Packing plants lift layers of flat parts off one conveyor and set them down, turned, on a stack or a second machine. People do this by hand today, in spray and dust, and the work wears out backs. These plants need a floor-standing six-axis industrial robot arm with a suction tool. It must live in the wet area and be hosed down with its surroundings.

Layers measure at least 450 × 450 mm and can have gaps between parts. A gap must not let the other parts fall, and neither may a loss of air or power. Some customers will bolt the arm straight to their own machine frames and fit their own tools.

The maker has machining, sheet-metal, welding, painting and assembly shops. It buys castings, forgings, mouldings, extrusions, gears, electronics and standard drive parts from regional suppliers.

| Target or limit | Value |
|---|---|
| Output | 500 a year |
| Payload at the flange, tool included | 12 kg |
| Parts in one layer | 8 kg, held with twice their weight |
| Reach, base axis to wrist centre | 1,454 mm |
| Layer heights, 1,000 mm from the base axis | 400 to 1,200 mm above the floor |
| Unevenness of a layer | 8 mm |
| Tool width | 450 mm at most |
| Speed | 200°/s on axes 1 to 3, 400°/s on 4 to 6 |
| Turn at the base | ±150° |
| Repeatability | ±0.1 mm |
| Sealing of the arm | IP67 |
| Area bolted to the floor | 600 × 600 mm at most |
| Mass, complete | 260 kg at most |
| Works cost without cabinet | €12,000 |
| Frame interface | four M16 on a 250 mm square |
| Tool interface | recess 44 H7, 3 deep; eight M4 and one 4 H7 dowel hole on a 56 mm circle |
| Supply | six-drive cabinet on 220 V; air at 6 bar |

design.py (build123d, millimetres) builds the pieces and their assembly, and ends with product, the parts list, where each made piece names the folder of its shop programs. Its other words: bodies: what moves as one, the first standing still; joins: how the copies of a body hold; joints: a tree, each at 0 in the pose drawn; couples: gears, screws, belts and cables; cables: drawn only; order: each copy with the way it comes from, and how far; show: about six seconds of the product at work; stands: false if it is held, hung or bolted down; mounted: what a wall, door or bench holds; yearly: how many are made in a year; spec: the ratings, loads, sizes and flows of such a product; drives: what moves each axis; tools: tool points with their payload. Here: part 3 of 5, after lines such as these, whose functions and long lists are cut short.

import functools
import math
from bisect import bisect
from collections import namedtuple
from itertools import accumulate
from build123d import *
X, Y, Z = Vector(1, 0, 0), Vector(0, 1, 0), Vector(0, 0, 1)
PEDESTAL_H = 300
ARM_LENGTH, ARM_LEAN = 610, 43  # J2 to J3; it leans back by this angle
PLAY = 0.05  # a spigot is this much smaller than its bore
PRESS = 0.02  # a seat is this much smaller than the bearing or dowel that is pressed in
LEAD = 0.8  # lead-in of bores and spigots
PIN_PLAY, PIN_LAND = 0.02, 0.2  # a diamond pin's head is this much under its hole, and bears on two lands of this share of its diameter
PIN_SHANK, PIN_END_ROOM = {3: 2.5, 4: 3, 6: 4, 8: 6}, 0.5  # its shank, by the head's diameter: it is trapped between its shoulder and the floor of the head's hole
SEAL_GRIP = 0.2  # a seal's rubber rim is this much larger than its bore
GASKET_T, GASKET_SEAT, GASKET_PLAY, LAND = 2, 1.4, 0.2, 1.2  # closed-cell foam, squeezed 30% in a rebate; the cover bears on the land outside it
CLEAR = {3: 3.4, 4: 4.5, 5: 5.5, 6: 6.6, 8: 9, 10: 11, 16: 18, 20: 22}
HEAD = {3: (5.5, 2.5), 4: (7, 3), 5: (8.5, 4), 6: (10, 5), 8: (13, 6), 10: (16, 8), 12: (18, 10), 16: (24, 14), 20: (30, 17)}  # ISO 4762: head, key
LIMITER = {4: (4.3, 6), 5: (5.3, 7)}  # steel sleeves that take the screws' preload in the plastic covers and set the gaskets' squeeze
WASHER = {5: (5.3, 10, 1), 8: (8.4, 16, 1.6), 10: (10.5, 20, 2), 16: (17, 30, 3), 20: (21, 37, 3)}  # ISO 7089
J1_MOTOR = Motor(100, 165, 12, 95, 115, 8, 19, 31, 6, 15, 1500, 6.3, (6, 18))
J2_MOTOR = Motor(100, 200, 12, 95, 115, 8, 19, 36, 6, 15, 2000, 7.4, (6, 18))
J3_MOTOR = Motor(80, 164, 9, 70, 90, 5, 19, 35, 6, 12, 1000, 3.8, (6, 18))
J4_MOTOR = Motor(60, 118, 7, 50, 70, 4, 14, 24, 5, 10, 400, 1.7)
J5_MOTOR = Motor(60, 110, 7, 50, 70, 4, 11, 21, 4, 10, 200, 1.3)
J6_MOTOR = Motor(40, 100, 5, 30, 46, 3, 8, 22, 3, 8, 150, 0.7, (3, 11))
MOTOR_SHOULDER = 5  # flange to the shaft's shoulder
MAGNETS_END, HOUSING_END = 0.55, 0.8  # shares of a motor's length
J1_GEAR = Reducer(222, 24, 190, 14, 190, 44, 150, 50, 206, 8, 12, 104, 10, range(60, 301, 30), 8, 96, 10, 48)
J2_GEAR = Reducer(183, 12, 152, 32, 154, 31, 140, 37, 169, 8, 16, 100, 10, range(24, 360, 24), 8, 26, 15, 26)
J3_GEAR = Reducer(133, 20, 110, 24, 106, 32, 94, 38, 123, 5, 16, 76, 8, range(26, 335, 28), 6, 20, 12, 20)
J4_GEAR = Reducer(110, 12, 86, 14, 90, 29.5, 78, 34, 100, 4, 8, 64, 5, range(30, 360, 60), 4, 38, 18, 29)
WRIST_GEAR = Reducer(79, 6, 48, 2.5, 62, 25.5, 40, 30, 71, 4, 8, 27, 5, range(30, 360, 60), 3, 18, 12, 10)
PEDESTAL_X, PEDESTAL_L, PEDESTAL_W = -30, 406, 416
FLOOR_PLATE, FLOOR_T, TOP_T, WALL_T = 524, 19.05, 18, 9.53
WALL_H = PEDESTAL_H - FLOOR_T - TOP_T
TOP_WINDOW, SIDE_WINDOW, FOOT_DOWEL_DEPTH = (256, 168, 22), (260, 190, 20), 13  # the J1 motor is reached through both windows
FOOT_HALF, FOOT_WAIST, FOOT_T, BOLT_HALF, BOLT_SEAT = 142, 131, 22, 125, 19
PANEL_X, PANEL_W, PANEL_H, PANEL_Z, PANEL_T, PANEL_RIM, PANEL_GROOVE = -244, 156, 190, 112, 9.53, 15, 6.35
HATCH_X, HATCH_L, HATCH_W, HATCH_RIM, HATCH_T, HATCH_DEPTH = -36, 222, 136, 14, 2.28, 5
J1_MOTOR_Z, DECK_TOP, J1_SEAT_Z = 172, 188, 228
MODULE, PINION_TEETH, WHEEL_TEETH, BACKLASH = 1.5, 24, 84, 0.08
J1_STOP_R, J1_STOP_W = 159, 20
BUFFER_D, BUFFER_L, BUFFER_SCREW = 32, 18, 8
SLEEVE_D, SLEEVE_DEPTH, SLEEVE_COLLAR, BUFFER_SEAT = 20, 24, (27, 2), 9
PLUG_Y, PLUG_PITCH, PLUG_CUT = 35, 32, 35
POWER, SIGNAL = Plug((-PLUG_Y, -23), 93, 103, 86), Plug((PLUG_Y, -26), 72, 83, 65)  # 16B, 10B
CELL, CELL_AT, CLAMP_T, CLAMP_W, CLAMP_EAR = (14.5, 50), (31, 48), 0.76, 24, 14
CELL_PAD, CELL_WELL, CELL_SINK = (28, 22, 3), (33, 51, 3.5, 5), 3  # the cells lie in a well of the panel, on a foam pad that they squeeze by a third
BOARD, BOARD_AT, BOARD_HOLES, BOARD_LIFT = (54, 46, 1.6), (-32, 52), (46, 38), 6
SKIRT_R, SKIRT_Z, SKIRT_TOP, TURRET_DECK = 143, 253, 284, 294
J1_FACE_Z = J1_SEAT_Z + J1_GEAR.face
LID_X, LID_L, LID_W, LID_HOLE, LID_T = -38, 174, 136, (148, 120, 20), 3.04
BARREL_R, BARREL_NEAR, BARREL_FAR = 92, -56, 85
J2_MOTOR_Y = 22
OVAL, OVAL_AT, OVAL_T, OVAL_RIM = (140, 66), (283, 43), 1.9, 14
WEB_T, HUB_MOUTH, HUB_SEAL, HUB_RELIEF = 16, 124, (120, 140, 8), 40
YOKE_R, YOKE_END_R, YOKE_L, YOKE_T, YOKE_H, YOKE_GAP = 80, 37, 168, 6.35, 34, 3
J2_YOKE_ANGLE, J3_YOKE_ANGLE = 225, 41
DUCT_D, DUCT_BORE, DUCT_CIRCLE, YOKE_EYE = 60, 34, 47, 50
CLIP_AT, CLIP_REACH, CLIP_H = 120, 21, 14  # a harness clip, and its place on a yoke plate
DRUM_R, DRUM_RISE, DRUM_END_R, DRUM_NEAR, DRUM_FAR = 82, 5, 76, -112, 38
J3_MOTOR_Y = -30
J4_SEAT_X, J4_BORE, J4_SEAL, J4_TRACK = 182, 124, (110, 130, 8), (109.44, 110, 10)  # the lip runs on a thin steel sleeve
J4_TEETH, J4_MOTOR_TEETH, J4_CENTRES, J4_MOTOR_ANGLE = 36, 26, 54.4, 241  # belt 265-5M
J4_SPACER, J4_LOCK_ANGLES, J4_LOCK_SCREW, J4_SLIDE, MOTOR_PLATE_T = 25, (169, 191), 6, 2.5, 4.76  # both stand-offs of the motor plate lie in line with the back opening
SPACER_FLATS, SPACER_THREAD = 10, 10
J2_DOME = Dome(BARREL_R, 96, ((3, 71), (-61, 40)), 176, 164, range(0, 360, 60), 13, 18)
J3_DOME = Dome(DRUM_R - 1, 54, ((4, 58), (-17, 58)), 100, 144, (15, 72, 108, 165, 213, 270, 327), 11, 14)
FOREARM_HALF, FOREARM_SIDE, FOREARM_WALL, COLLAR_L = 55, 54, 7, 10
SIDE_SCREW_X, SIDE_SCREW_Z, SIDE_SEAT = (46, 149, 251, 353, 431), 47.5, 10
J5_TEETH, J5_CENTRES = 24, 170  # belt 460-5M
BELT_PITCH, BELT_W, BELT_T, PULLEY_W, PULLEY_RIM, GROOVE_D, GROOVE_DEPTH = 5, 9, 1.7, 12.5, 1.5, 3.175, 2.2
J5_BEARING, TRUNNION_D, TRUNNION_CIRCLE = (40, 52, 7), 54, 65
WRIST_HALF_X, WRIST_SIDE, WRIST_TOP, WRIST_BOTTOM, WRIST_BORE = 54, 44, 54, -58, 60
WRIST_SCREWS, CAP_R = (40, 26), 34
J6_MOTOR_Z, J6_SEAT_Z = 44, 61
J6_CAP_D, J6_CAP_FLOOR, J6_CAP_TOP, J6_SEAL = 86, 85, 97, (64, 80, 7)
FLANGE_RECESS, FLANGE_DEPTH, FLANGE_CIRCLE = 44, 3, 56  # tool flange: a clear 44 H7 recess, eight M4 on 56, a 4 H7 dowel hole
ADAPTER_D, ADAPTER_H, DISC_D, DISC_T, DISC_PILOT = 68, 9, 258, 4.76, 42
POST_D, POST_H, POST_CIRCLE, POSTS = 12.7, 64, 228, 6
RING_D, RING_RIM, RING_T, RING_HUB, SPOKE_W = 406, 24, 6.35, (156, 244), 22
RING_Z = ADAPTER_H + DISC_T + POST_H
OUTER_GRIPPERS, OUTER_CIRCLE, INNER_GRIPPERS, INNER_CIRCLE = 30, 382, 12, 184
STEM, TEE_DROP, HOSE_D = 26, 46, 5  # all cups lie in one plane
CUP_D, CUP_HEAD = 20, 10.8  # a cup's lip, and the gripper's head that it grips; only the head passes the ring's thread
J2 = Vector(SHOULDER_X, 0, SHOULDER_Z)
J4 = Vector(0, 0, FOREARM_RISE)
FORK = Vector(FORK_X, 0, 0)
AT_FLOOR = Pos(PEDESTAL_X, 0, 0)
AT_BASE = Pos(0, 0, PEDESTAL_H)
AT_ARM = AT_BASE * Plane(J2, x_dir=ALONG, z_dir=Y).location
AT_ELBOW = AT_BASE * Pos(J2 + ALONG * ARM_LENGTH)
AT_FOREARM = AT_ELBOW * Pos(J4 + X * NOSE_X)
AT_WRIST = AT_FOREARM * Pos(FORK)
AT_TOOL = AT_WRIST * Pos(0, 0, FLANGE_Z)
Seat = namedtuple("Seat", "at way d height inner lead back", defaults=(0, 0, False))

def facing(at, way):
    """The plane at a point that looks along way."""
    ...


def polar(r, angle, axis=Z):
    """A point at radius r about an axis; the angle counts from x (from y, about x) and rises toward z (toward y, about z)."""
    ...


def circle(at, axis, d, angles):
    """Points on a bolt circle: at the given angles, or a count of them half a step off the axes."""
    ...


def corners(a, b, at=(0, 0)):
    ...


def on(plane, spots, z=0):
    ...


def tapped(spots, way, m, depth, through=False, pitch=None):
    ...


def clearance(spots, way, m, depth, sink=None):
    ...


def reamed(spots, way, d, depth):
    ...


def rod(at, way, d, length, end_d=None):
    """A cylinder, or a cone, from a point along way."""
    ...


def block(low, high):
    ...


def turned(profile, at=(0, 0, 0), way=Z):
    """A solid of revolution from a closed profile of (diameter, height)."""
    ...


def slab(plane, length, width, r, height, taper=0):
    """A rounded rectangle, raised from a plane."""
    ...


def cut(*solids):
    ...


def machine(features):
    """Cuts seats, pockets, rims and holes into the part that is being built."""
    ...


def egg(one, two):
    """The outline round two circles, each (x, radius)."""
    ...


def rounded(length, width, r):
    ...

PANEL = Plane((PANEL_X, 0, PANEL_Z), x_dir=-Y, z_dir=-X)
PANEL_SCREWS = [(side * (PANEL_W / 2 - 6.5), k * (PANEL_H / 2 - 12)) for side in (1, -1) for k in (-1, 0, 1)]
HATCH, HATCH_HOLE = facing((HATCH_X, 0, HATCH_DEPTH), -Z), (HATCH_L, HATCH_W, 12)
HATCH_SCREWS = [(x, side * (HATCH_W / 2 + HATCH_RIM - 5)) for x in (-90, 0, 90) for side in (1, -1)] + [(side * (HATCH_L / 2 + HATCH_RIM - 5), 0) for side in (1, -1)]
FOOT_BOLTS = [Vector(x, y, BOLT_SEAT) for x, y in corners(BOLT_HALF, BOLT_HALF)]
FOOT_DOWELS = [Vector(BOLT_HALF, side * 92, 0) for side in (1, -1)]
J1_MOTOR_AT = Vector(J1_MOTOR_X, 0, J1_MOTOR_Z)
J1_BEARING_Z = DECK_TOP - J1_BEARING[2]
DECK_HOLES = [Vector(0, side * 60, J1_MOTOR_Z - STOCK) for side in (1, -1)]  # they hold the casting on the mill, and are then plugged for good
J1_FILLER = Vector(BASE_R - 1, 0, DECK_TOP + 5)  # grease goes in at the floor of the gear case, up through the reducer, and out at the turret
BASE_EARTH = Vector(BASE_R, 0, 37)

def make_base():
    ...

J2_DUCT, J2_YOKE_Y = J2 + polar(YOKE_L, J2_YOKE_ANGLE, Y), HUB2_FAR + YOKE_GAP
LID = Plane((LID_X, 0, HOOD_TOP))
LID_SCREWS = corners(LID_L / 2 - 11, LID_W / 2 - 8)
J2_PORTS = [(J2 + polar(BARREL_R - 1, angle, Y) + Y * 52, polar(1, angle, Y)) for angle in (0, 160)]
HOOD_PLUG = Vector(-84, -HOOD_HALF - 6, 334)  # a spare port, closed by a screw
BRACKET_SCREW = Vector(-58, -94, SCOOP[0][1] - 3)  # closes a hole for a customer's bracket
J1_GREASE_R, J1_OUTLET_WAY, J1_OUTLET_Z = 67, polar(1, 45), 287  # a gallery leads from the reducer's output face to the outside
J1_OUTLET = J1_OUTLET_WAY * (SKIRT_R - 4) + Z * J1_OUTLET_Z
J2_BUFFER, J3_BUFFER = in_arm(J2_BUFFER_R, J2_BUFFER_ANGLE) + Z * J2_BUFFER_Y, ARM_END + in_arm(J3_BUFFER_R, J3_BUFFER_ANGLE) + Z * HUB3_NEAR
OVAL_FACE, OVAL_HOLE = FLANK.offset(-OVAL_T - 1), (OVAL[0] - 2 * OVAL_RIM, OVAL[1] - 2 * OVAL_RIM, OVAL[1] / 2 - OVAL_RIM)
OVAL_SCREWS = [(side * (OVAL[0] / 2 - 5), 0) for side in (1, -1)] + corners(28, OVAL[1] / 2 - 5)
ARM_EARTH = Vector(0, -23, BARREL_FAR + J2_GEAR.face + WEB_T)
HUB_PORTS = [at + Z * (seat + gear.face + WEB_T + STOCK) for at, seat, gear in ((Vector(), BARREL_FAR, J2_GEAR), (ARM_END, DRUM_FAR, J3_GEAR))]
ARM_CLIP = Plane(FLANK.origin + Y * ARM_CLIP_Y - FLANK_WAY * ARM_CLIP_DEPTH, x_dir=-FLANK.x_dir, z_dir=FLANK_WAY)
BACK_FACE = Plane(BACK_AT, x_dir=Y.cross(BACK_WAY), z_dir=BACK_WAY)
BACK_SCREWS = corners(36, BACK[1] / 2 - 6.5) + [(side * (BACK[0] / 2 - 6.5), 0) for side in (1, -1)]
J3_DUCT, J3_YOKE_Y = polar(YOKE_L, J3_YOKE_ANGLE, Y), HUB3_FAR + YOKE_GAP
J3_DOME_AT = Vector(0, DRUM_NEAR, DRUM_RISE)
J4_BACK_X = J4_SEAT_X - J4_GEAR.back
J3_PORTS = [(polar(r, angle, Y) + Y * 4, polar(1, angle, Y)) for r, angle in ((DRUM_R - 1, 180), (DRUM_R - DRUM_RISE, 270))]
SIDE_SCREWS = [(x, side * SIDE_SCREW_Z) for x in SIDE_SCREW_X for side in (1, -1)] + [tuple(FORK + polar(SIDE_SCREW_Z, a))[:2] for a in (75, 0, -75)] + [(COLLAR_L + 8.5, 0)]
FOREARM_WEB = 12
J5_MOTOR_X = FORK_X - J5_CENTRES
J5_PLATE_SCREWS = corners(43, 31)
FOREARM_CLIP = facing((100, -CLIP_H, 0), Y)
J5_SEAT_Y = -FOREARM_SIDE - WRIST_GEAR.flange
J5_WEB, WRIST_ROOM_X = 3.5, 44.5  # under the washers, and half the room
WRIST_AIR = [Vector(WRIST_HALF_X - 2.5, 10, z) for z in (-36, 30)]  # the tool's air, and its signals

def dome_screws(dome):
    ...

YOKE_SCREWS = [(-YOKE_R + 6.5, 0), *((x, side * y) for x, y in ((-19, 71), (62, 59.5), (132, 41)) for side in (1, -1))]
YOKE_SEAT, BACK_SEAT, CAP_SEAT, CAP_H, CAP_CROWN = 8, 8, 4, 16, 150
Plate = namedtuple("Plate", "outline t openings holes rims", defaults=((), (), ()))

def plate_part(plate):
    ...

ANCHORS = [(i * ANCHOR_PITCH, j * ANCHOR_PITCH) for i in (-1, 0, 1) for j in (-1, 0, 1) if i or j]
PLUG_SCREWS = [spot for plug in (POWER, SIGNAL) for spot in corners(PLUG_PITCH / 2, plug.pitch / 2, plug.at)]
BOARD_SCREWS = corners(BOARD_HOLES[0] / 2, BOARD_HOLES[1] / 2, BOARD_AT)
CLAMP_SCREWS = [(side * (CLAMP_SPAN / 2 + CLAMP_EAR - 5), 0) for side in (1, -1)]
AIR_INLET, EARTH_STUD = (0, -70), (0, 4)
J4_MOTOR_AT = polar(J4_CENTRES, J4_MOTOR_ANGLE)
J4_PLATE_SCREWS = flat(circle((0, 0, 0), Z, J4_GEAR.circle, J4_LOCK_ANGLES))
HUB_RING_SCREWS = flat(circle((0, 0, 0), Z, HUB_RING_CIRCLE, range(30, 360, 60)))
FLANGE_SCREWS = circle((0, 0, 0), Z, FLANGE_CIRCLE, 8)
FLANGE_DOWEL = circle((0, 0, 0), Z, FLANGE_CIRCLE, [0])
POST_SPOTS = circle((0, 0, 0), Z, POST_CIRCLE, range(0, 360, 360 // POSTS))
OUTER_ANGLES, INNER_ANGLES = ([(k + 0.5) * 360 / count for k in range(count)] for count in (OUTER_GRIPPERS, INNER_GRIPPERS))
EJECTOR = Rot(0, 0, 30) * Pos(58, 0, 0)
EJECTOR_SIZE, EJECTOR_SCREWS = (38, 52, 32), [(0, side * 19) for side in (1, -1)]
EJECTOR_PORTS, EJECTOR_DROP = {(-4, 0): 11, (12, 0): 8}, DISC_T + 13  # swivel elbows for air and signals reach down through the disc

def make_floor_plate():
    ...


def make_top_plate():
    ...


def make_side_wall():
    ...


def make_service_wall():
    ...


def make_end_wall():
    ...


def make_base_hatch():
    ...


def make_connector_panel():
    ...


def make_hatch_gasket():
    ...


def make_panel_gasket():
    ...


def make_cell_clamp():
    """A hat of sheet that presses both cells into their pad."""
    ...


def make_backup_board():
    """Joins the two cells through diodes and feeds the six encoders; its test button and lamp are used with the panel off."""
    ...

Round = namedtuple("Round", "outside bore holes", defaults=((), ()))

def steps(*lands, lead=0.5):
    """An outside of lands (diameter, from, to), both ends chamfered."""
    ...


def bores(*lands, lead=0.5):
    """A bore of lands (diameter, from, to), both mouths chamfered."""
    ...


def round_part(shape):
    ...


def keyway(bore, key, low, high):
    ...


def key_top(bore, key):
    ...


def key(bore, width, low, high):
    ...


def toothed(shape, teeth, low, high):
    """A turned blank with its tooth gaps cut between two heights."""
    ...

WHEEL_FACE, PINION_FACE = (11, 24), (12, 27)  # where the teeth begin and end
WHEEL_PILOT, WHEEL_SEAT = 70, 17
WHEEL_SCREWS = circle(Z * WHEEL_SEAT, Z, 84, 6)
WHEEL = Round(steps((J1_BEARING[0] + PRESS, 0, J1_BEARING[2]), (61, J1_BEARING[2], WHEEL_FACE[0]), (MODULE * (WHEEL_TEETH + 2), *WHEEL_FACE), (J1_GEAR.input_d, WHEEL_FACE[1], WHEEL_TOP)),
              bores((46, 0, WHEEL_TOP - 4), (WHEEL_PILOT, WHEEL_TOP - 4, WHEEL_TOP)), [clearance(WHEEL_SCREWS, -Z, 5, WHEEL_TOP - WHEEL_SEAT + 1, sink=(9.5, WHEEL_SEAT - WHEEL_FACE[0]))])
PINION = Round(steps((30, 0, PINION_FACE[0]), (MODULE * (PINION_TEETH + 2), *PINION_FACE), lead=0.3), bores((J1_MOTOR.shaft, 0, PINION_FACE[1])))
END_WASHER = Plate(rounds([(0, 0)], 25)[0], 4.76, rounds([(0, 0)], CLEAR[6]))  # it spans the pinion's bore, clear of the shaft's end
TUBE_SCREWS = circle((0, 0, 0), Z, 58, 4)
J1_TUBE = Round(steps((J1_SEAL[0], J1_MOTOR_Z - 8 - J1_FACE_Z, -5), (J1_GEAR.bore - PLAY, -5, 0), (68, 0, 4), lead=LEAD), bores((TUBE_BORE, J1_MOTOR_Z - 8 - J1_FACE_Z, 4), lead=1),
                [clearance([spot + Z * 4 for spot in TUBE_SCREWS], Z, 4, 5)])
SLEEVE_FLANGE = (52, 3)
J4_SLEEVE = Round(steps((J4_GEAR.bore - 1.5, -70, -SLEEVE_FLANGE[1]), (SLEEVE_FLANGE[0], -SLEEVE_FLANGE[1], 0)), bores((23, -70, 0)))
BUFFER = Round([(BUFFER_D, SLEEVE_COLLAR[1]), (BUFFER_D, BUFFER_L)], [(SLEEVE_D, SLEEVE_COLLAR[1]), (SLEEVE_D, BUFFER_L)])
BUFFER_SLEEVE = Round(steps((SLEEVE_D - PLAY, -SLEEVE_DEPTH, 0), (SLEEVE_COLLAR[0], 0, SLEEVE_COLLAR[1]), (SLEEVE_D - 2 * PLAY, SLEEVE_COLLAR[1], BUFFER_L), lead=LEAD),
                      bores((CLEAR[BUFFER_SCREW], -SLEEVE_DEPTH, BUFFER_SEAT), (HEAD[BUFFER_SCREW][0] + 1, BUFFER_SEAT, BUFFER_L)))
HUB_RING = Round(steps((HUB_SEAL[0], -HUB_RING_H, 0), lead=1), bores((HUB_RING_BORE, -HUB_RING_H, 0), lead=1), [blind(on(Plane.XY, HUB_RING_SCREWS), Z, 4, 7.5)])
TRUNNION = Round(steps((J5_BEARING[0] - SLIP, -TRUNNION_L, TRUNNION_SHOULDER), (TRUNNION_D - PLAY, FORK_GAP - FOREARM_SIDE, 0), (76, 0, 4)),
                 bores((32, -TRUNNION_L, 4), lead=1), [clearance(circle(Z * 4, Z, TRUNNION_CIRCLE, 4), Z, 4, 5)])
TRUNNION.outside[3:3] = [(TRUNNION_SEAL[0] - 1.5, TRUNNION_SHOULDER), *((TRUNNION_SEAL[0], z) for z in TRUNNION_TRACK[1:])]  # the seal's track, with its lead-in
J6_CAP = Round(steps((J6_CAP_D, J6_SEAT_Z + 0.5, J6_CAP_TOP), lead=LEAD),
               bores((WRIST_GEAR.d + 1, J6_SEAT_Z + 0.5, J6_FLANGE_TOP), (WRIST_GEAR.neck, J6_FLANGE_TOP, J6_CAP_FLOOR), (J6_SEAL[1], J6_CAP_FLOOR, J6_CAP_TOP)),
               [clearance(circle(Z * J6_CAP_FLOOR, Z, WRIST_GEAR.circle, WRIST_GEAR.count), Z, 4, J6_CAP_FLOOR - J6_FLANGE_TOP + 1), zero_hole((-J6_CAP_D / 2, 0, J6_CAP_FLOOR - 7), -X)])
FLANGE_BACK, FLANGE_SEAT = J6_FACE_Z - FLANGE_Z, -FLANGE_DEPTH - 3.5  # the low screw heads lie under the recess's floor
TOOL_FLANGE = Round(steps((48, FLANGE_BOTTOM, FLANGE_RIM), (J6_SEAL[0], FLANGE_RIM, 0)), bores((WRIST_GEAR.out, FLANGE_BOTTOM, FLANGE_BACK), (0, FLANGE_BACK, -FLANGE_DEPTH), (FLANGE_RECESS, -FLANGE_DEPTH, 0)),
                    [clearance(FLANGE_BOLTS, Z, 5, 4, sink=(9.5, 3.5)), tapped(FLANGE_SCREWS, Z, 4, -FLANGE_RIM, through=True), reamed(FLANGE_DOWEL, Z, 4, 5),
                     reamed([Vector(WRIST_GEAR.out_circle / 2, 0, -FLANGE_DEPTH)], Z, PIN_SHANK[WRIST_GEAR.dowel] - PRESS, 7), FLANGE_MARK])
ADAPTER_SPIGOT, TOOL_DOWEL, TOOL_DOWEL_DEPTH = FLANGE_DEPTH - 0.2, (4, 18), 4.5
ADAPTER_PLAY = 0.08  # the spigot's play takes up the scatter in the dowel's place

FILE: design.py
ADAPTER = Round(steps((FLANGE_RECESS - ADAPTER_PLAY, -ADAPTER_SPIGOT, 0), (ADAPTER_D, 0, ADAPTER_H), (DISC_PILOT - PLAY, ADAPTER_H, ADAPTER_H + 4)), bores((36, -ADAPTER_SPIGOT, ADAPTER_H + 4), lead=0.3),
                [clearance([spot + Z * ADAPTER_H for spot in FLANGE_SCREWS], Z, 4, ADAPTER_H + 1), reamed([FLANGE_DOWEL[0] + Z * ADAPTER_H], Z, TOOL_DOWEL[0] - PRESS, ADAPTER_H + 1)])
POST = Round(steps((POST_D, 0, POST_H)), holes=[tapped([Z * POST_H], Z, 5, 11), tapped([Vector()], -Z, 5, 11)])

# teeth, bore, key, length of the set screw
PULLEYS = {"J4": (J4_TEETH, J4_GEAR.input_d, 5, 4), "J4 motor": (J4_MOTOR_TEETH, J4_MOTOR.shaft, J4_MOTOR.key, 8), "J5": (J5_TEETH, J5_MOTOR.shaft, J5_MOTOR.key, 8)}
SET_SCREW_Z = (PULLEY_W + PULLEY_RIM) / 2


def pulley_d(teeth):
    """Outside diameter of an HTD 5M pulley."""
    return round(teeth * BELT_PITCH / math.pi - 1.14, 2)


def groove_circle(teeth):
    return pulley_d(teeth) - 2 * GROOVE_DEPTH + GROOVE_D


def pulley_blank(teeth, bore, *_):
    d = pulley_d(teeth)
    return Round(steps((d + 6, 0, PULLEY_RIM), (d, PULLEY_RIM, PULLEY_W), lead=0.3), bores((bore, 0, PULLEY_W)), [tapped([Vector(d / 2, 0, SET_SCREW_Z)], X, 4, (d - bore) / 2 - 1.4, through=True)])


def pulley(teeth, bore, key_width, _):
    """A toothed pulley with one rim, a keyway and a set screw on the key."""
    with BuildPart() as part:
        add(round_part(pulley_blank(teeth, bore)))
        with BuildSketch(Plane.XY.offset(PULLEY_RIM)):
            with PolarLocations((groove_circle(teeth) + pulley_d(teeth)) / 4, teeth):
                SlotCenterToCenter((pulley_d(teeth) - groove_circle(teeth)) / 2, GROOVE_D)
        extrude(amount=PULLEY_W, mode=Mode.SUBTRACT)
        cut(keyway(bore, key_width, 0, PULLEY_W))
    return part.part


def make_centre_gear():
    return toothed(WHEEL, WHEEL_TEETH, *WHEEL_FACE)


def make_pinion():
    with BuildPart() as part:
        add(toothed(PINION, PINION_TEETH, *PINION_FACE))
        cut(keyway(J1_MOTOR.shaft, J1_MOTOR.key, 0, PINION_FACE[1]))
    return part.part


def make_end_washer():
    return plate_part(END_WASHER)


def make_j1_cable_tube():
    return round_part(J1_TUBE)


def make_j4_cable_sleeve():
    return round_part(J4_SLEEVE)


def make_stop_buffer():
    return round_part(BUFFER)


def make_buffer_sleeve():
    return round_part(BUFFER_SLEEVE)


def make_hub_ring():
    return round_part(HUB_RING)


def make_trunnion():
    return round_part(TRUNNION)


def make_j6_cap():
    return round_part(J6_CAP)


def make_tool_flange():
    return round_part(TOOL_FLANGE)


def make_tool_adapter():
    return round_part(ADAPTER)


def make_tool_post():
    return round_part(POST)


def make_j4_pulley():
    return pulley(*PULLEYS["J4"])


def make_j4_motor_pulley():
    return pulley(*PULLEYS["J4 motor"])


def make_j5_pulley():
    return pulley(*PULLEYS["J5"])


MOUNT = (2 * WRIST_HALF_X - 2, 2 * WRIST_SIDE - 3, 26)
MOUNT_OVER = [Seat(Z * (J6_SEAT_Z - 3), Z, WRIST_GEAR.spigot, 3, 0, 3), Seat(Z * (J6_MOTOR_Z - 1), Z, J6_MOTOR.pilot, J6_SEAT_Z - J6_MOTOR_Z - 2, 0, J6_SEAT_Z - J6_MOTOR_Z - 2),
              tapped(circle(Z * J6_SEAT_Z, Z, WRIST_GEAR.circle, WRIST_GEAR.count), Z, 4, J6_SEAT_Z - WRIST_TOP, through=True),
              clearance(on(Plane.XY, corners(*WRIST_SCREWS), J6_SEAT_Z - 3), Z, 4, 5, sink=(7.5, 3))]
MOUNT_UNDER = [Seat(Z * WRIST_TOP, -Z, 150, WRIST_TOP - J6_MOTOR_Z, WRIST_BORE - PLAY), tapped(circle(Z * J6_MOTOR_Z, Z, J6_MOTOR.circle, 4), -Z, 3, 7)]


def make_j6_mount():
    """Carries the J6 motor below and its reducer above, and closes the wrist housing."""
    with BuildPart() as part:
        add(slab(Plane.XY.offset(J6_MOTOR_Z), *MOUNT, J6_SEAT_Z - J6_MOTOR_Z))
        machine(MOUNT_OVER + MOUNT_UNDER)
    return part.part


# ================================================================ bought: servo motors (flange on z = 0, shaft along +z, plugs on +y)
def plug_box(motor, encoder):
    """Low and high corner of the power plug, or of the encoder's."""
    x, z = ((0.08, 0.2), (-0.97, -0.85)) if encoder else ((-0.2, 0.02), (-HOUSING_END, -0.66))
    return Vector(x[0] * motor.frame, 0.33 * motor.frame, z[0] * motor.length), Vector(x[1] * motor.frame, motor.frame / 2 + motor.plug, z[1] * motor.length)


def make_motor_stator(motor):
    end, collar = HOUSING_END * motor.length, motor.shaft + 6
    with BuildPart() as part:
        with BuildSketch():
            Rectangle(motor.frame, motor.frame)
            Circle(0.675 * motor.frame, mode=Mode.INTERSECT)
        extrude(amount=-motor.flange)
        with BuildSketch():
            RegularPolygon(motor.frame / 2, 8, major_radius=False, rotation=22.5)
        extrude(amount=-end)
        add([rod((0, 0, 0), Z, motor.pilot - PLAY, 3), block(*plug_box(motor, False))])
        cut(turned([(0, 4), (collar + 0.1, 4), (collar + 0.1, -motor.flange - 3), (0.52 * motor.frame, -motor.flange - 3), (0.52 * motor.frame, -MAGNETS_END * motor.length),
                    (0.84 * motor.frame, -MAGNETS_END * motor.length), (0.84 * motor.frame, -end), (0, -end)]))
        machine([clearance(circle((0, 0, 0), Z, motor.circle, 4), Z, motor.screw, motor.flange)])
    return part.part


def make_motor_rotor(motor):
    shaft, collar, drum, tail = motor.shaft - 0.02, motor.shaft + 6, motor.frame / 2, 0.6 * motor.shaft
    with BuildPart() as part:
        add(turned([(0, motor.stub), (shaft - 1, motor.stub), (shaft, motor.stub - 0.5), (shaft, MOTOR_SHOULDER), (collar, MOTOR_SHOULDER), (collar, -motor.flange - 3.5), (drum, -motor.flange - 3.5),
                    (drum, 0.5 - MAGNETS_END * motor.length), (tail, 0.5 - MAGNETS_END * motor.length), (tail, 8 - motor.length), (0, 8 - motor.length)]))
        add(key(motor.shaft, motor.key, MOTOR_SHOULDER + 2, motor.stub - 1))
        if motor.end_screw:
            cut(rod(Z * motor.stub, -Z, *motor.end_screw))
    return part.part


def make_motor_brake(motor):
    low, high = -HOUSING_END * motor.length, -MAGNETS_END * motor.length
    return round_part(Round(steps((0.84 * motor.frame, low, low + 0.6 * (high - low)), (0.6 * motor.frame, low + 0.6 * (high - low), high - 4), (0.84 * motor.frame, high - 4, high)),
                            bores((0.6 * motor.shaft + 0.1, low, high))))


def make_motor_encoder(motor):
    with BuildPart() as part:
        add(turned([(0, -motor.length), (0.8 * motor.frame, -motor.length), (0.9 * motor.frame, 3 - motor.length), (0.9 * motor.frame, -HOUSING_END * motor.length),
                    (0.6 * motor.shaft + 0.1, -HOUSING_END * motor.length), (0.6 * motor.shaft + 0.1, 7.5 - motor.length), (0, 7.5 - motor.length)]))
        add(block(*plug_box(motor, True)))
    return part.part


# ================================================================ bought: reducers
O_RING_Z, O_RING_CORD, O_RING_GROOVE = -7, 2, (2.7, 1.6)


def has_o_ring(gear):
    return gear is not WRIST_GEAR


def output_thread(gear):
    return 9 if gear is WRIST_GEAR else min(2 * gear.out_screw, 18)


def make_reducer_case(gear):
    spigot, neck, inner, floor = gear.spigot - PLAY, gear.neck - PLAY, gear.out + 0.05, 2 - gear.back
    with BuildPart() as part:
        add(turned([(gear.input_d + 0.1, -gear.back), (spigot - 1.6, -gear.back), (spigot, LEAD - gear.back), (spigot, 0), (gear.d, 0), (gear.d, gear.flange), (neck, gear.flange),
                    (neck, gear.neck_top - LEAD), (neck - 1.6, gear.neck_top), (inner, gear.neck_top), (inner, gear.neck_top - 5), (inner + 8, gear.neck_top - 5), (inner + 8, gear.neck_top - 13),
                    (inner, gear.neck_top - 13), (inner, floor), (gear.input_d + 0.1, floor)]))
        if has_o_ring(gear):
            width, depth = O_RING_GROOVE
            cut(turned([(gear.spigot - 2 * depth, O_RING_Z - width / 2), (gear.d, O_RING_Z - width / 2), (gear.d, O_RING_Z + width / 2), (gear.spigot - 2 * depth, O_RING_Z + width / 2)]))
        machine([clearance(circle(Z * gear.flange, Z, gear.circle, gear.count), Z, gear.screw, gear.flange)])
    return part.part


def make_reducer_output(gear):
    d, floor, room = gear.out - PLAY, 2.5 - gear.back, gear.input_d + 0.1
    centre = [(gear.bore + 0.1 * (gear.bore == gear.input_d), z) for z in (gear.input_top + 0.1, gear.face)]
    with BuildPart() as part:
        add(turned([(d - 1, gear.face), (d, gear.face - 0.5), (d, gear.neck_top - 5.05), (d + 8, gear.neck_top - 5.05), (d + 8, gear.neck_top - 12.95), (d, gear.neck_top - 12.95), (d, floor),
                    (room, floor), *([(room, gear.input_top + 0.1)] if gear.bore != gear.input_d else []), *centre]))
        cut(*(rod(spot, -Z, gear.out_screw, output_thread(gear)) for spot in circle(Z * gear.face, Z, gear.out_circle, gear.out_angles)))
        cut(rod(Vector(gear.out_circle / 2, 0, gear.face), -Z, gear.dowel, gear.dowel))
        if gear is J1_GEAR:
            cut(*(rod(spot + Z * gear.face, -Z, 4, 10) for spot in TUBE_SCREWS), rod(J1_OUTLET_WAY * J1_GREASE_R + Z * gear.face, -Z, 6, gear.face + gear.back))
        if gear is J4_GEAR:
            cut(rod(Z * gear.face, -Z, SLEEVE_FLANGE[0], SLEEVE_FLANGE[1]))
    return part.part


def make_input_gear(gear, motor, gap):
    """The reducer's input, keyed on a motor whose flange lies gap before the reducer's; a screw draws it against the shaft's shoulder."""
    low, end = MOTOR_SHOULDER - gap, motor.stub + 0.5 - gap
    hub = motor.shaft + 15
    with BuildPart() as part:
        add([rod(Z * low, Z, hub, -gear.back - 1 - low), rod(Z * low, Z, gear.input_d, gear.input_top - low)])
        cut(rod(Z * low, Z, motor.shaft, end - low), keyway(motor.shaft, motor.key, low, end))
        cut(rod(Z * low, Z, CLEAR[motor.end_screw[0]], 200))
    return part.part


J1_SLEEVE_Z = -J1_GEAR.back - 2
J4_PULLEY_Z, J5_PULLEY_Z = -J4_GEAR.back - 21, -WRIST_GEAR.back - 0.5 - PULLEY_W  # the pulleys' outer faces


def make_j1_input():
    with BuildPart() as part:
        add(round_part(Round(steps((WHEEL_PILOT - PLAY, J1_SLEEVE_Z - 3, J1_SLEEVE_Z), (J1_GEAR.input_d, J1_SLEEVE_Z, J1_GEAR.input_top)), bores((46, J1_SLEEVE_Z - 3, J1_GEAR.input_top)))))
        cut(*(rod((spot.X, spot.Y, J1_SLEEVE_Z), Z, 5, 12) for spot in WHEEL_SCREWS))
    return part.part


def make_j4_input():
    with BuildPart() as part:
        add(round_part(Round(steps((J4_GEAR.input_d - 0.02, J4_PULLEY_Z, J4_GEAR.input_top)))))
        add(key(J4_GEAR.input_d, PULLEYS["J4"][2], J4_PULLEY_Z + 0.5, J4_PULLEY_Z + PULLEY_W))
        cut(rod(Z * J4_PULLEY_Z, Z, J4_GEAR.bore, 100))
    return part.part


def make_j5_input():
    """It takes the belt's pull on two bearings of the unit, one in the case's back and one in the output; they are drawn as journals"""
    with BuildPart() as part:
        add(round_part(Round(steps((J5_MOTOR.shaft - 0.02, J5_PULLEY_Z, J5_PULLEY_Z + PULLEY_W), (WRIST_GEAR.input_d, J5_PULLEY_Z + PULLEY_W, WRIST_GEAR.input_top),
                                   (WRIST_GEAR.bore - PLAY, WRIST_GEAR.input_top, WRIST_GEAR.neck_top)))))
        add(key(J5_MOTOR.shaft, J5_MOTOR.key, J5_PULLEY_Z + 0.5, J5_PULLEY_Z + PULLEY_W))
    return part.part


# ================================================================ bought: small parts
SOCKET, LOW, BUTTON = "ISO4762", "DIN7984", "ISO7380"


@functools.cache
def make_screw(m, length, standard):
    """A screw with a socket head, a low one or a button head."""
    button = standard == BUTTON
    head, key_size = (1.9 * m, 0.625 * m) if button else HEAD[m]
    high = {SOCKET: 1, LOW: 0.7, BUTTON: 0.55}[standard] * m
    with BuildPart() as part:
        add(turned([(0, -length), (m, -length), (m, 0), (head, 0), (head, high * (0.2 if button else 0.9)), (head * (0.45 if button else 0.9), high), (0, high)]))
        with BuildSketch(Plane.XY.offset(high)):
            RegularPolygon(key_size / 2, 6, major_radius=False)
        extrude(amount=-0.55 * high, mode=Mode.SUBTRACT)
    return part.part

@functools.cache
def make_set_screw(m, length):
    """ISO 4026, or a screw plug."""
    with BuildPart() as part:
        add(rod((0, 0, 0), -Z, m, length))
        with BuildSketch():
            RegularPolygon(m / 4, 6, major_radius=False)
        extrude(amount=-0.4 * length, mode=Mode.SUBTRACT)
    return part.part


def make_dowel(d, length):
    return round_part(Round(steps((d, 0, length), lead=d / 10)))


def make_diamond_pin(d):
    """A round shank above z = 0, and below its shoulder a head that is relieved to two lands on y: it clocks the link, and leaves the centring to the pilot."""
    slope, head = math.tan(math.radians(30)), d - PIN_END_ROOM
    waist = d * (PIN_LAND + slope) / 2
    with BuildPart() as part:
        add(round_part(Round(steps((d - PIN_PLAY, -head, 0), (PIN_SHANK[d], 0, d), lead=d / 10))))
        with BuildSketch():
            Circle(d)
            Polygon((waist, 0), (0, waist / slope), (-waist, 0), (0, -waist / slope), align=None, mode=Mode.SUBTRACT)
        extrude(amount=-head, mode=Mode.SUBTRACT)
    return part.part


def make_ring(bore, d, width):
    """A washer, a spacer or a bearing's ring."""
    return round_part(Round([(d, 0), (d, width)], [(bore, 0), (bore, width)]))


def make_bearing_ring(size, inner):
    bore, d, width = size
    race = bore + 0.32 * (d - bore)
    return make_ring(bore, race, width) if inner else make_ring(race + 0.05, d, width)


def make_lip_seal(bore, d, width):
    """A rotary shaft seal: its lip is drawn 0.2 into the shaft."""
    return round_part(Round([(d + SEAL_GRIP, 0), (d + SEAL_GRIP, width), (d - 3, width), (d - 3, 1.5), (bore + 4, 1.5), (bore + 3, width - 1.5)], [(bore + 1.5, 0), (bore - 0.4, width - 2.5), (bore + 1, width - 1.5)]))


def make_o_ring(gear):
    with BuildPart() as part:
        Torus(gear.spigot / 2 - O_RING_GROOVE[1] + O_RING_CORD / 2, O_RING_CORD / 2)
    return part.part


def make_belt(teeth, motor_teeth, centres):
    """A toothed belt on the tips of its pulleys, the motor's on +x; its teeth are left out."""
    with BuildPart() as part:
        with BuildSketch():
            add(egg((0, pulley_d(teeth) / 2 + BELT_T), (centres, pulley_d(motor_teeth) / 2 + BELT_T)))
            add(egg((0, pulley_d(teeth) / 2), (centres, pulley_d(motor_teeth) / 2)), mode=Mode.SUBTRACT)
        extrude(amount=BELT_W / 2, both=True)
    return part.part


PLUG_INSERT, PLUG_SHELL, PLUG_FLANGE, HOOD_H = 24, 26, 5, 52


def make_connector_housing(plug):
    """A bulkhead housing with its insert and two locking levers."""
    with BuildPart() as part:
        add([slab(Plane.XY, 43, plug.pitch + 10, 4, PLUG_FLANGE), slab(Plane.XY, 43, plug.length, 5, PLUG_SHELL), slab(Plane.XY, PLUG_CUT - 1, plug.cut - 1, 3, -PLUG_INSERT)])
        add([block((x - 1, y - 7, 12), (x + 1, y + 7, PLUG_SHELL + 14)) for x, y in corners(22.5, plug.length / 2 - 14)])
        machine([clearance(on(Plane.XY, corners(PLUG_PITCH / 2, plug.pitch / 2), PLUG_FLANGE), Z, 4, PLUG_FLANGE)])
    return part.part


def make_connector_hood(plug):
    """The cabinet's plug, its gland pointing down."""
    half = plug.length / 2
    with BuildPart() as part:
        with BuildSketch(Plane.YZ) as side:
            Polygon((-half, 0), (half, 0), (half, 26), (half - 28, HOOD_H), (-half, HOOD_H), align=None)
            fillet(side.vertices().group_by(Axis.Y)[-1] + side.vertices().group_by(Axis.Y)[1], 9)
        extrude(amount=21.5, both=True)
        add(rod((0, -half, 34), -Y, 22, 16))
    return part.part


def make_cell_pad():
    return plate_part(Plate(rounded(*CELL_PAD[:2], 1), CELL_PAD[2]))


def make_cell():
    return round_part(Round(steps((CELL[0], -CELL[1] / 2, CELL[1] / 2))))


FITTING_SHANK, FITTING_H = 14, 18
UNION_SHANK, UNION_HEAD, UNION_NOSE = 20, 10, 16


def make_air_fitting():
    """A bulkhead union that takes a tube at each end; its collar carries a sealing ring."""
    with BuildPart() as part:
        add(turned([(4, -FITTING_SHANK), (10, -FITTING_SHANK), (10, 0), (13, 0), (13, 3), (12, 3), (12, FITTING_H), (4, FITTING_H)]))
        with BuildSketch(Plane.XY.offset(3)):
            RegularPolygon(6.5, 6, major_radius=False)
            Circle(2, mode=Mode.SUBTRACT)
        extrude(amount=5)
    return part.part


def make_air_elbow():
    """A bulkhead elbow, screwed in from inside; its head swivels."""
    nose = Z * (-UNION_HEAD / 2)
    with BuildPart() as part:
        add([rod((0, 0, 0), Z, 10, UNION_SHANK), rod((0, 0, 0), -Z, 13, UNION_HEAD), rod(nose, -X, 9, UNION_NOSE)])
        cut(rod(nose - Z * 2.5, Z, 4, 2 * UNION_SHANK), rod(nose, -X, 3.6, UNION_NOSE))
    return part.part


def make_tool_socket():
    """A sealed panel socket with the tool's plug on it."""
    return round_part(Round(steps((10, -FITTING_SHANK, 0), (14, 0, 4), (10, 4, FITTING_H))))


def make_j4_spacer():
    """A hexagon stand-off: its stud points along +z, its tapped end lies on z = 0."""
    with BuildPart() as part:
        with BuildSketch():
            RegularPolygon(SPACER_FLATS / 2, 6, major_radius=False)
        extrude(amount=J4_SPACER)
        add(rod(Z * J4_SPACER, Z, J4_LOCK_SCREW, SPACER_THREAD))
        cut(rod((0, 0, 0), Z, J4_LOCK_SCREW, SPACER_THREAD + 2))
    return part.part


def make_harness_clip():
    """A P-clip whose loop lies along x."""
    with BuildPart() as part:
        add([rod((-6, 0, CLIP_H), X, 2 * CLIP_H, 12), block((-6, 0, 0), (6, CLIP_REACH + 6, 2))])
        cut(rod((-6, 0, CLIP_H), X, 2 * CLIP_H - 3, 12), rod((0, CLIP_REACH, 0), Z, CLEAR[4], 2))
    return part.part


def make_cable_bush():
    """It snaps in behind the yoke plate."""
    barb, shank = -YOKE_T - 0.3, YOKE_EYE - 0.3
    return round_part(Round([(YOKE_EYE - 1, barb - 2.5), (YOKE_EYE + 0.8, barb), (shank, barb), (shank, 0), (YOKE_EYE + 6, 0), (YOKE_EYE + 6, 1.5)], bores((YOKE_EYE - 3, barb - 2.5, 1.5))))


def make_gripper_holder():
    """A sprung level compensator with a flow-stop valve, screwed into the ring from below; z = 0 under the ring. It is drawn at rest, in one piece"""
    top = RING_T + STEM
    return round_part(Round([(10, -26), (10, -16), (15, -15), (15, 0), (12, 0), (12, RING_T), (6, RING_T), (6, top - 4), (CUP_HEAD, top - 4), (CUP_HEAD, top)], [(3, -26), (3, top)]))


def make_suction_cup():
    """Its neck is pushed over the gripper's head; z = 0 on the head's face."""
    neck = CUP_HEAD - 4 * PRESS
    return round_part(Round([(14, -4), (14, 2), (18, 5), (13, 8), (18, 11), (13, 13.5), (CUP_D, 17)], [(neck, -4), (neck, 0), (6, 0), (6, 13), (CUP_D - 1.2, 17)]))


def make_gripper_tee():
    with BuildPart() as part:
        add([rod(Z * -26, -Z, 8, TEE_DROP - 26), rod((0, -6, -TEE_DROP), Y, 9, 12)])
        cut(rod((0, -6, -TEE_DROP), Y, HOSE_D + 0.6, 12), rod(Z * -26, -Z, 3, TEE_DROP - 26))
    return part.part


def make_blanking_plug():
    """Closes the last tee of a vacuum line."""
    return round_part(Round(steps((HOSE_D + 0.6 + 4 * PRESS, -5, 0), (8, 0, 3), lead=0.3)))


def make_ejector():
    with BuildPart() as part:
        extrude(rounded(*EJECTOR_SIZE[:2], 4), EJECTOR_SIZE[2], dir=Z)
        add([rod((*spot, 0), -Z, d, EJECTOR_DROP) for spot, d in EJECTOR_PORTS.items()])
        cut(*(rod((*spot, 0), Z, 4, 10) for spot in EJECTOR_SCREWS))
    return part.part


# ================================================================ where the pieces lie
def placed(link, at, way=Z, x_dir=None):
    """A place on a link: a piece's zero at a point, its z along way."""
    return link * (Plane(at, x_dir=x_dir, z_dir=way) if x_dir else facing(at, way)).location


AT_HATCH, AT_PANEL = AT_BASE * HATCH.location, AT_BASE * PANEL.location
AT_BOARD = placed(AT_PANEL, (*BOARD_AT, -BOARD_LIFT), -Z)
AT_CLAMP = placed(AT_PANEL, (*CELL_AT, 0), -Z)
AT_LID, AT_OVAL = AT_BASE * LID.location, AT_ARM * OVAL_FACE.location
SUNK = Pos(0, 0, -GASKET_SEAT)
AT_YOKES = [placed(AT_BASE, J2 + Y * J2_YOKE_Y, Y, polar(1, J2_YOKE_ANGLE, Y)), placed(AT_ELBOW, Y * J3_YOKE_Y, Y, polar(1, J3_YOKE_ANGLE, Y))]
AT_DOMES = [placed(AT_BASE, J2 + Y * BARREL_NEAR, -Y, Z), placed(AT_ELBOW, J3_DOME_AT, -Y, Z)]
AT_BACK = AT_ELBOW * BACK_FACE.location
AT_SIDES = [placed(AT_FOREARM, Y * side * FOREARM_SIDE, Y * side) for side in (-1, 1)]
AT_CAP = placed(AT_WRIST, Z * WRIST_BOTTOM, -Z)
AT_TRUNNION = placed(AT_FOREARM, FORK + Y * FOREARM_SIDE, Y)
AT_J4_PLATE = placed(AT_ELBOW, J4 + X * (J4_BACK_X - J4_SPACER - MOTOR_PLATE_T), X)
AT_J5_PLATE = placed(AT_FOREARM, (J5_MOTOR_X, -FOREARM_SIDE, 0), -Y)
AT_DISC, AT_RING = AT_TOOL * Pos(0, 0, ADAPTER_H), AT_TOOL * Pos(0, 0, RING_Z)
AT_EJECTOR = AT_DISC * Pos(0, 0, DISC_T) * EJECTOR

MOTORS = {"J1": J1_MOTOR, "J2": J2_MOTOR, "J3": J3_MOTOR, "J4": J4_MOTOR, "J5": J5_MOTOR, "J6": J6_MOTOR}
GEARS = {"J1": J1_GEAR, "J2": J2_GEAR, "J3": J3_GEAR, "J4": J4_GEAR, "J5": WRIST_GEAR, "J6": WRIST_GEAR}
AT_MOTOR = {"J1": placed(AT_BASE, J1_MOTOR_AT), "J2": placed(AT_BASE, J2 + Y * J2_MOTOR_Y, Y), "J3": placed(AT_ELBOW, Y * J3_MOTOR_Y, Y, -X),
            "J4": AT_J4_PLATE * Pos(J4_MOTOR_AT), "J5": AT_J5_PLATE, "J6": placed(AT_WRIST, Z * J6_MOTOR_Z)}
AT_CASE = {"J1": placed(AT_BASE, Z * J1_SEAT_Z), "J2": placed(AT_BASE, J2 + Y * BARREL_FAR, Y), "J3": placed(AT_ELBOW, Y * DRUM_FAR, Y, -X),
           "J4": placed(AT_ELBOW, J4 + X * J4_SEAT_X, X), "J5": placed(AT_WRIST, Y * J5_SEAT_Y, Y), "J6": placed(AT_WRIST, Z * J6_SEAT_Z)}
AT_OUTPUT = {**AT_CASE, "J2": AT_ARM * Pos(0, 0, BARREL_FAR), "J3": AT_ARM * Pos(ARM_LENGTH, 0, DRUM_FAR)}
HALF_TOOTH = Rot(0, 0, 180 / WHEEL_TEETH)
AT_WHEEL, AT_PINION = AT_BASE * Pos(0, 0, J1_BEARING_Z) * HALF_TOOTH, AT_MOTOR["J1"] * Pos(0, 0, MOTOR_SHOULDER)
FLIP = Rot(180, 0, 0)
# Each J4 pulley has its rim toward its own drive: the belt slides onto the large one from behind, and the motor's slides into the belt.
AT_PULLEY = {"J4": AT_CASE["J4"] * Pos(0, 0, J4_PULLEY_Z + PULLEY_W) * FLIP, "J4 motor": AT_CASE["J4"] * Pos(J4_MOTOR_AT + Z * J4_PULLEY_Z),
             "J5": AT_CASE["J5"] * Pos(0, 0, J5_PULLEY_Z), "J5 motor": AT_CASE["J5"] * Pos(-J5_CENTRES, 0, J5_PULLEY_Z + PULLEY_W) * FLIP}
AT_BUFFERS = [placed(AT_BASE, (J1_STOP_R, 0, SKIRT_Z), -Z), placed(AT_ARM, J2_BUFFER, -Z), placed(AT_ARM, J3_BUFFER, -Z)]
AT_INLET, AT_SOCKET = placed(AT_PANEL, (*AIR_INLET, PANEL_T)), placed(AT_WRIST, WRIST_AIR[1], X)
AT_UNION = placed(AT_WRIST, (WRIST_ROOM_X, WRIST_AIR[0].Y, WRIST_AIR[0].Z), X, -polar(1, 74, X))
AT_CLIPS = [*(at * Pos(CLIP_AT, 0, YOKE_T) for at in AT_YOKES), AT_ARM * ARM_CLIP.location, AT_FOREARM * FOREARM_CLIP.location]
AT_GRIPPERS = [AT_RING * Rot(0, 0, angle) * Pos(d / 2, 0, 0) for d, angles in ((OUTER_CIRCLE, OUTER_ANGLES), (INNER_CIRCLE, INNER_ANGLES)) for angle in angles]
FIRST_TEE = 3  # each vacuum line starts at this tee of its circle, and ends at the one before
LAST_TEES = (FIRST_TEE - 1, OUTER_GRIPPERS + FIRST_TEE - 1)
AT_BLANKS = [placed(AT_GRIPPERS[k], (0, 6, -TEE_DROP), Y) for k in LAST_TEES]
PORT_PLUGS = [*(placed(AT_BASE, spot, -Z) for spot in DECK_HOLES), placed(AT_BASE, J1_FILLER, X), *(placed(AT_BASE, at, way) for at, way in J2_PORTS), *(placed(AT_ELBOW, at, way) for at, way in J3_PORTS),
              *(placed(AT_ARM, at) for at in HUB_PORTS), placed(AT_BASE, J1_OUTLET, J1_OUTLET_WAY)]

# Screws are set with medium thread lock, which also seals the tapped holes that go through; those of the plastic covers go in dry. Metal faces that stay shut in service get liquid gasket. Neither is drawn
# A set of screws: the body that it moves with, size, length, and where each head bears.
Screws = namedtuple("Screws", "body m length places standard", defaults=(SOCKET,))


def heads(link, spots, z=None, way=Z):
    return [placed(link, Vector(spot) if z is None else Vector(*tuple(spot)[:2], z), way) for spot in spots]


def motor_screws(axis, body, length):
    motor = MOTORS[axis]
    return Screws(body, motor.screw, length, heads(AT_MOTOR[axis], circle((0, 0, 0), Z, motor.circle, 4), -motor.flange, -Z))


def case_screws(axis, body, length, z=None, way=Z):
    gear = GEARS[axis]
    return Screws(body, gear.screw, length, heads(AT_CASE[axis], circle((0, 0, 0), Z, gear.circle, gear.count), gear.flange if z is None else z, way))


def output_screws(axis, body, length, web, standard=SOCKET):
    gear = GEARS[axis]
    return Screws(body, gear.out_screw, length, heads(AT_OUTPUT[axis], circle((0, 0, 0), Z, gear.out_circle, gear.out_angles), gear.face + web), standard)


SCREWS = {
    "Floor anchor": Screws("frame", 20, FLOOR_T + 3, heads(AT_FLOOR, ANCHORS, FLOOR_T + 3)),  # drawn down to the floor
    "Foot bolt": Screws("frame", 16, 40, heads(AT_BASE, FOOT_BOLTS, BOLT_SEAT + 3)),
    "Hatch screw": Screws("frame", 4, 8, heads(AT_HATCH, HATCH_SCREWS, HATCH_T), BUTTON),
    "Panel screw": Screws("frame", 5, 16, heads(AT_PANEL, PANEL_SCREWS, PANEL_T)),
    "Connector screw": Screws("frame", 4, 10, heads(AT_PANEL, PLUG_SCREWS, PANEL_T + PLUG_FLANGE)),
    "Clamp screw": Screws("frame", 4, 6, heads(AT_CLAMP, CLAMP_SCREWS, CLAMP_T)),
    "Board screw": Screws("frame", 3, 12, heads(AT_PANEL, BOARD_SCREWS, -BOARD_LIFT - BOARD[2], -Z)),
    "Earth screw": Screws("frame", 4, 5, heads(AT_PANEL, [EARTH_STUD], 0, -Z)),
    "Base earth screw": Screws("frame", 6, 8, heads(AT_BASE, [BASE_EARTH], way=X), BUTTON),
    "J1 motor screw": motor_screws("J1", "frame", 25),
    "J1 case screw": case_screws("J1", "frame", 35),
    "Centre gear screw": Screws("J1 input", 5, 25, heads(AT_WHEEL, WHEEL_SCREWS, way=-Z)),
    "Pinion screw": Screws("J1 rotor", 6, 16, heads(AT_PINION, [(0, 0)], PINION_FACE[1] + END_WASHER.t), BUTTON),
    "Tube screw": Screws("turret", 4, 12, heads(AT_BASE, TUBE_SCREWS, J1_FACE_Z + 4)),
    "J1 output screw": output_screws("J1", "turret", 30, TURRET_DECK - J1_FACE_Z),
    "Lid screw": Screws("turret", 5, 10, heads(AT_LID, LID_SCREWS, LID_T), BUTTON),
    "J1 buffer screw": Screws("turret", BUFFER_SCREW, 45, heads(AT_BUFFERS[0], [(0, 0)], BUFFER_SEAT)),
    "Port screw": Screws("turret", 10, 12, heads(AT_BASE, [HOOD_PLUG], way=-Y), BUTTON),
    "Bracket screw": Screws("turret", 8, 10, heads(AT_BASE, [BRACKET_SCREW]), BUTTON),
    "J2 motor screw": motor_screws("J2", "turret", 25),
    "J2 case screw": case_screws("J2", "turret", 25),
    "J2 input screw": Screws("J2 rotor", 6, 55, heads(AT_CASE["J2"], [(0, 0)], J2_GEAR.input_top)),
    "Shoulder dome screw": Screws("turret", 5, 25, heads(AT_DOMES[0], dome_screws(J2_DOME), J2_DOME.seat)),
    "J2 duct screw": Screws("turret", 5, 14, heads(AT_YOKES[0], circle(X * YOKE_L, Z, DUCT_CIRCLE, 4), YOKE_T)),
    "J2 ring screw": Screws("turret", 4, 12, heads(AT_YOKES[0], HUB_RING_SCREWS, YOKE_T)),
    "J2 clip screw": Screws("turret", 4, 8, heads(AT_YOKES[0], [(CLIP_AT, CLIP_REACH)], YOKE_T + 2)),
    "J2 yoke screw": Screws("turret", 4, 14, heads(AT_YOKES[0], YOKE_SCREWS, YOKE_T + YOKE_SEAT)),
    "J2 output screw": output_screws("J2", "upper arm", 30, WEB_T + WASHER[J2_GEAR.out_screw][2]),
    "J3 output screw": output_screws("J3", "upper arm", 30, WEB_T + WASHER[J3_GEAR.out_screw][2]),
    "J2 buffer screw": Screws("upper arm", BUFFER_SCREW, 45, heads(AT_BUFFERS[1], [(0, 0)], BUFFER_SEAT)),
    "J3 buffer screw": Screws("upper arm", BUFFER_SCREW, 45, heads(AT_BUFFERS[2], [(0, 0)], BUFFER_SEAT)),
    "Arm earth screw": Screws("upper arm", 4, 6, heads(AT_ARM, [ARM_EARTH])),
    "Oval cover screw": Screws("upper arm", 4, 8, heads(AT_OVAL, OVAL_SCREWS, OVAL_T), BUTTON),
    "Arm clip screw": Screws("upper arm", 4, 8, heads(AT_CLIPS[2], [(0, CLIP_REACH)], 2)),
    "J3 motor screw": motor_screws("J3", "elbow", 20),
    "J3 case screw": case_screws("J3", "elbow", 30),
    "J3 input screw": Screws("J3 rotor", 6, 60, heads(AT_CASE["J3"], [(0, 0)], J3_GEAR.input_top)),
    "Elbow dome screw": Screws("elbow", 4, 22, heads(AT_DOMES[1], dome_screws(J3_DOME), J3_DOME.seat)),
    "J3 duct screw": Screws("elbow", 5, 14, heads(AT_YOKES[1], circle(X * YOKE_L, Z, DUCT_CIRCLE, 4), YOKE_T)),
    "J3 ring screw": Screws("elbow", 4, 12, heads(AT_YOKES[1], HUB_RING_SCREWS, YOKE_T)),
    "J3 clip screw": Screws("elbow", 4, 8, heads(AT_YOKES[1], [(CLIP_AT, CLIP_REACH)], YOKE_T + 2)),
    "J3 yoke screw": Screws("elbow", 4, 14, heads(AT_YOKES[1], YOKE_SCREWS, YOKE_T + YOKE_SEAT)),
    "Back cover screw": Screws("elbow", 4, 14, heads(AT_BACK, BACK_SCREWS, BACK_SEAT)),
    "J4 motor screw": motor_screws("J4", "elbow", 12),
    "J4 plate screw": Screws("elbow", J4_LOCK_SCREW, 14, heads(AT_J4_PLATE, J4_PLATE_SCREWS, 0, -Z)),
    "J4 case screw": case_screws("J4", "elbow", 22),
    "J4 output screw": output_screws("J4", "forearm", 20, FOREARM_WEB + WASHER[J4_GEAR.out_screw][2]),
    "Forearm clip screw": Screws("forearm", 4, 8, heads(AT_CLIPS[3], [(0, CLIP_REACH)], 2)),
    "J5 motor screw": motor_screws("J5", "forearm", 12),
    "J5 plate screw": Screws("forearm", 4, 12, heads(AT_J5_PLATE, J5_PLATE_SCREWS, MOTOR_PLATE_T)),
    "J5 case screw": case_screws("J5", "forearm", 14, 0, -Z),
    "Trunnion screw": Screws("forearm", 4, 12, heads(AT_TRUNNION, circle((0, 0, 0), Z, TRUNNION_CIRCLE, 4), 4)),
    "Belt cover screw": Screws("forearm", 4, 16, heads(AT_SIDES[0], SIDE_SCREWS, SIDE_SEAT)),
    "Hose cover screw": Screws("forearm", 4, 16, heads(AT_SIDES[1], SIDE_SCREWS, SIDE_SEAT)),
    "J5 output screw": output_screws("J5", "wrist", 12, J5_WEB + WASHER[WRIST_GEAR.out_screw][2]),
    "J6 motor screw": motor_screws("J6", "wrist", 10),
    "J6 input screw": Screws("J6 rotor", 3, 16, heads(AT_CASE["J6"], [(0, 0)], WRIST_GEAR.input_top)),
    "J6 mount screw": Screws("wrist", 4, 10, heads(AT_WRIST, corners(*WRIST_SCREWS), J6_SEAT_Z - 3)),
    "J6 case screw": case_screws("J6", "wrist", 30, J6_CAP_FLOOR - J6_SEAT_Z),
    "Wrist cap screw": Screws("wrist", 4, 10, heads(AT_CAP, corners(*WRIST_SCREWS), CAP_SEAT)),
    "Flange screw": output_screws("J6", "tool", 10, FLANGE_SEAT - FLANGE_BACK, LOW),
    "Tool screw": Screws("tool", 4, 22, heads(AT_DISC, FLANGE_SCREWS, DISC_T)),
    "Lower post screw": Screws("tool", 5, 14, heads(AT_DISC, POST_SPOTS, 0, -Z)),
    "Upper post screw": Screws("tool", 5, 14, heads(AT_RING, POST_SPOTS, RING_T)),
    "Ejector screw": Screws("tool", 4, 12, heads(AT_EJECTOR, EJECTOR_SCREWS, -DISC_T, -Z)),
}


def screws(name):
    kind = SCREWS[name]
    return [place * make_screw(kind.m, kind.length, kind.standard) for place in kind.places]


def washers(name):
    """The washers under a set of screws."""
    size = WASHER[SCREWS[name].m]
    return [place * Pos(0, 0, -size[2]) * make_ring(*size) for place in SCREWS[name].places]


LIMITED = {"Shoulder dome": J2_DOME.seat, "Elbow dome": J3_DOME.seat, "J2 yoke": YOKE_SEAT, "J3 yoke": YOKE_SEAT, "Back cover": BACK_SEAT, "Wrist cap": CAP_SEAT}


def limiters(cover):
    """The sleeves between a plastic cover's screw heads and the metal."""
    kind = SCREWS[f"{cover} screw"]
    return [place * Pos(0, 0, -LIMITED[cover]) * make_ring(*LIMITER[kind.m], LIMITED[cover]) for place in kind.places]


def set_screw(at, kind):
    """The set screw of a pulley, its tip on the key."""
    _, bore, key_width, length = PULLEYS[kind]
    return placed(AT_PULLEY[at], (key_top(bore, key_width) + length, 0, SET_SCREW_Z), X) * make_set_screw(4, length)


def dowel(axis):
    gear = GEARS[axis]
    return AT_OUTPUT[axis] * Pos(gear.out_circle / 2, 0, gear.face) * make_diamond_pin(gear.dowel)


def copies(piece, places):
    return [place * piece for place in places]


if __name__ == "__main__":
    wall_z = FLOOR_T + WALL_H / 2
    assembly = Compound(children=[
        AT_FLOOR * make_floor_plate(),  # Floor plate-1
        placed(AT_FLOOR, (0, WALL_T - PEDESTAL_W / 2, wall_z), -Y) * make_side_wall(),  # Side wall-1
        placed(AT_FLOOR, (0, PEDESTAL_W / 2 - WALL_T, wall_z), Y) * make_service_wall(),  # Service wall-1
        *copies(make_end_wall(), [placed(AT_FLOOR, (side * (PEDESTAL_L / 2 - WALL_T), 0, wall_z), X * side, Y * side) for side in (-1, 1)]),  # End wall
        AT_FLOOR * Pos(0, 0, PEDESTAL_H - TOP_T) * make_top_plate(),  # Top plate-1
        *washers("Floor anchor"),  # Anchor washer
        AT_BASE * make_base(),  # Base-1
        *washers("Foot bolt"),  # Foot washer
        *copies(make_dowel(10, 30), heads(AT_BASE, FOOT_DOWELS, -FOOT_DOWEL_DEPTH)),  # Foot dowel
        AT_HATCH * SUNK * make_hatch_gasket(),  # Hatch gasket-1
        AT_HATCH * make_base_hatch(),  # Base hatch-1
        AT_PANEL * Pos(0, 0, GASKET_SEAT - GASKET_T) * make_panel_gasket(),  # Panel gasket-1
        AT_PANEL * make_connector_panel(),  # Connector panel-1
        placed(AT_PANEL, (*POWER.at, PANEL_T)) * make_connector_housing(POWER),  # Power connector-1
        placed(AT_PANEL, (*SIGNAL.at, PANEL_T)) * make_connector_housing(SIGNAL),  # Signal connector-1
        placed(AT_PANEL, (*POWER.at, PANEL_T + PLUG_SHELL)) * make_connector_hood(POWER),  # Power hood-1
        placed(AT_PANEL, (*SIGNAL.at, PANEL_T + PLUG_SHELL)) * make_connector_hood(SIGNAL),  # Signal hood-1
        AT_CLAMP * Pos(0, 0, -CELL_WELL[3]) * make_cell_pad(),  # Cell pad-1
        *copies(make_cell(), [placed(AT_CLAMP, (side * CELL[0] / 2, 0, CELL[0] / 2 - CELL_SINK), Y) for side in (-1, 1)]),  # Backup cell
        AT_CLAMP * make_cell_clamp(),  # Cell clamp-1
        AT_BOARD * make_backup_board(),  # Backup board-1
        *copies(make_ring(3.2, 6, BOARD_LIFT), heads(AT_PANEL, BOARD_SCREWS, -BOARD_LIFT)),  # Board spacer
        AT_INLET * make_air_fitting(),  # Air fitting-1
        AT_SOCKET * make_tool_socket(),  # Tool socket-1
        AT_UNION * make_air_elbow(),  # Air elbow-1
        *copies(make_set_screw(8, 8), PORT_PLUGS),  # Grease plug
        *copies(make_stop_buffer(), AT_BUFFERS),  # Stop buffer
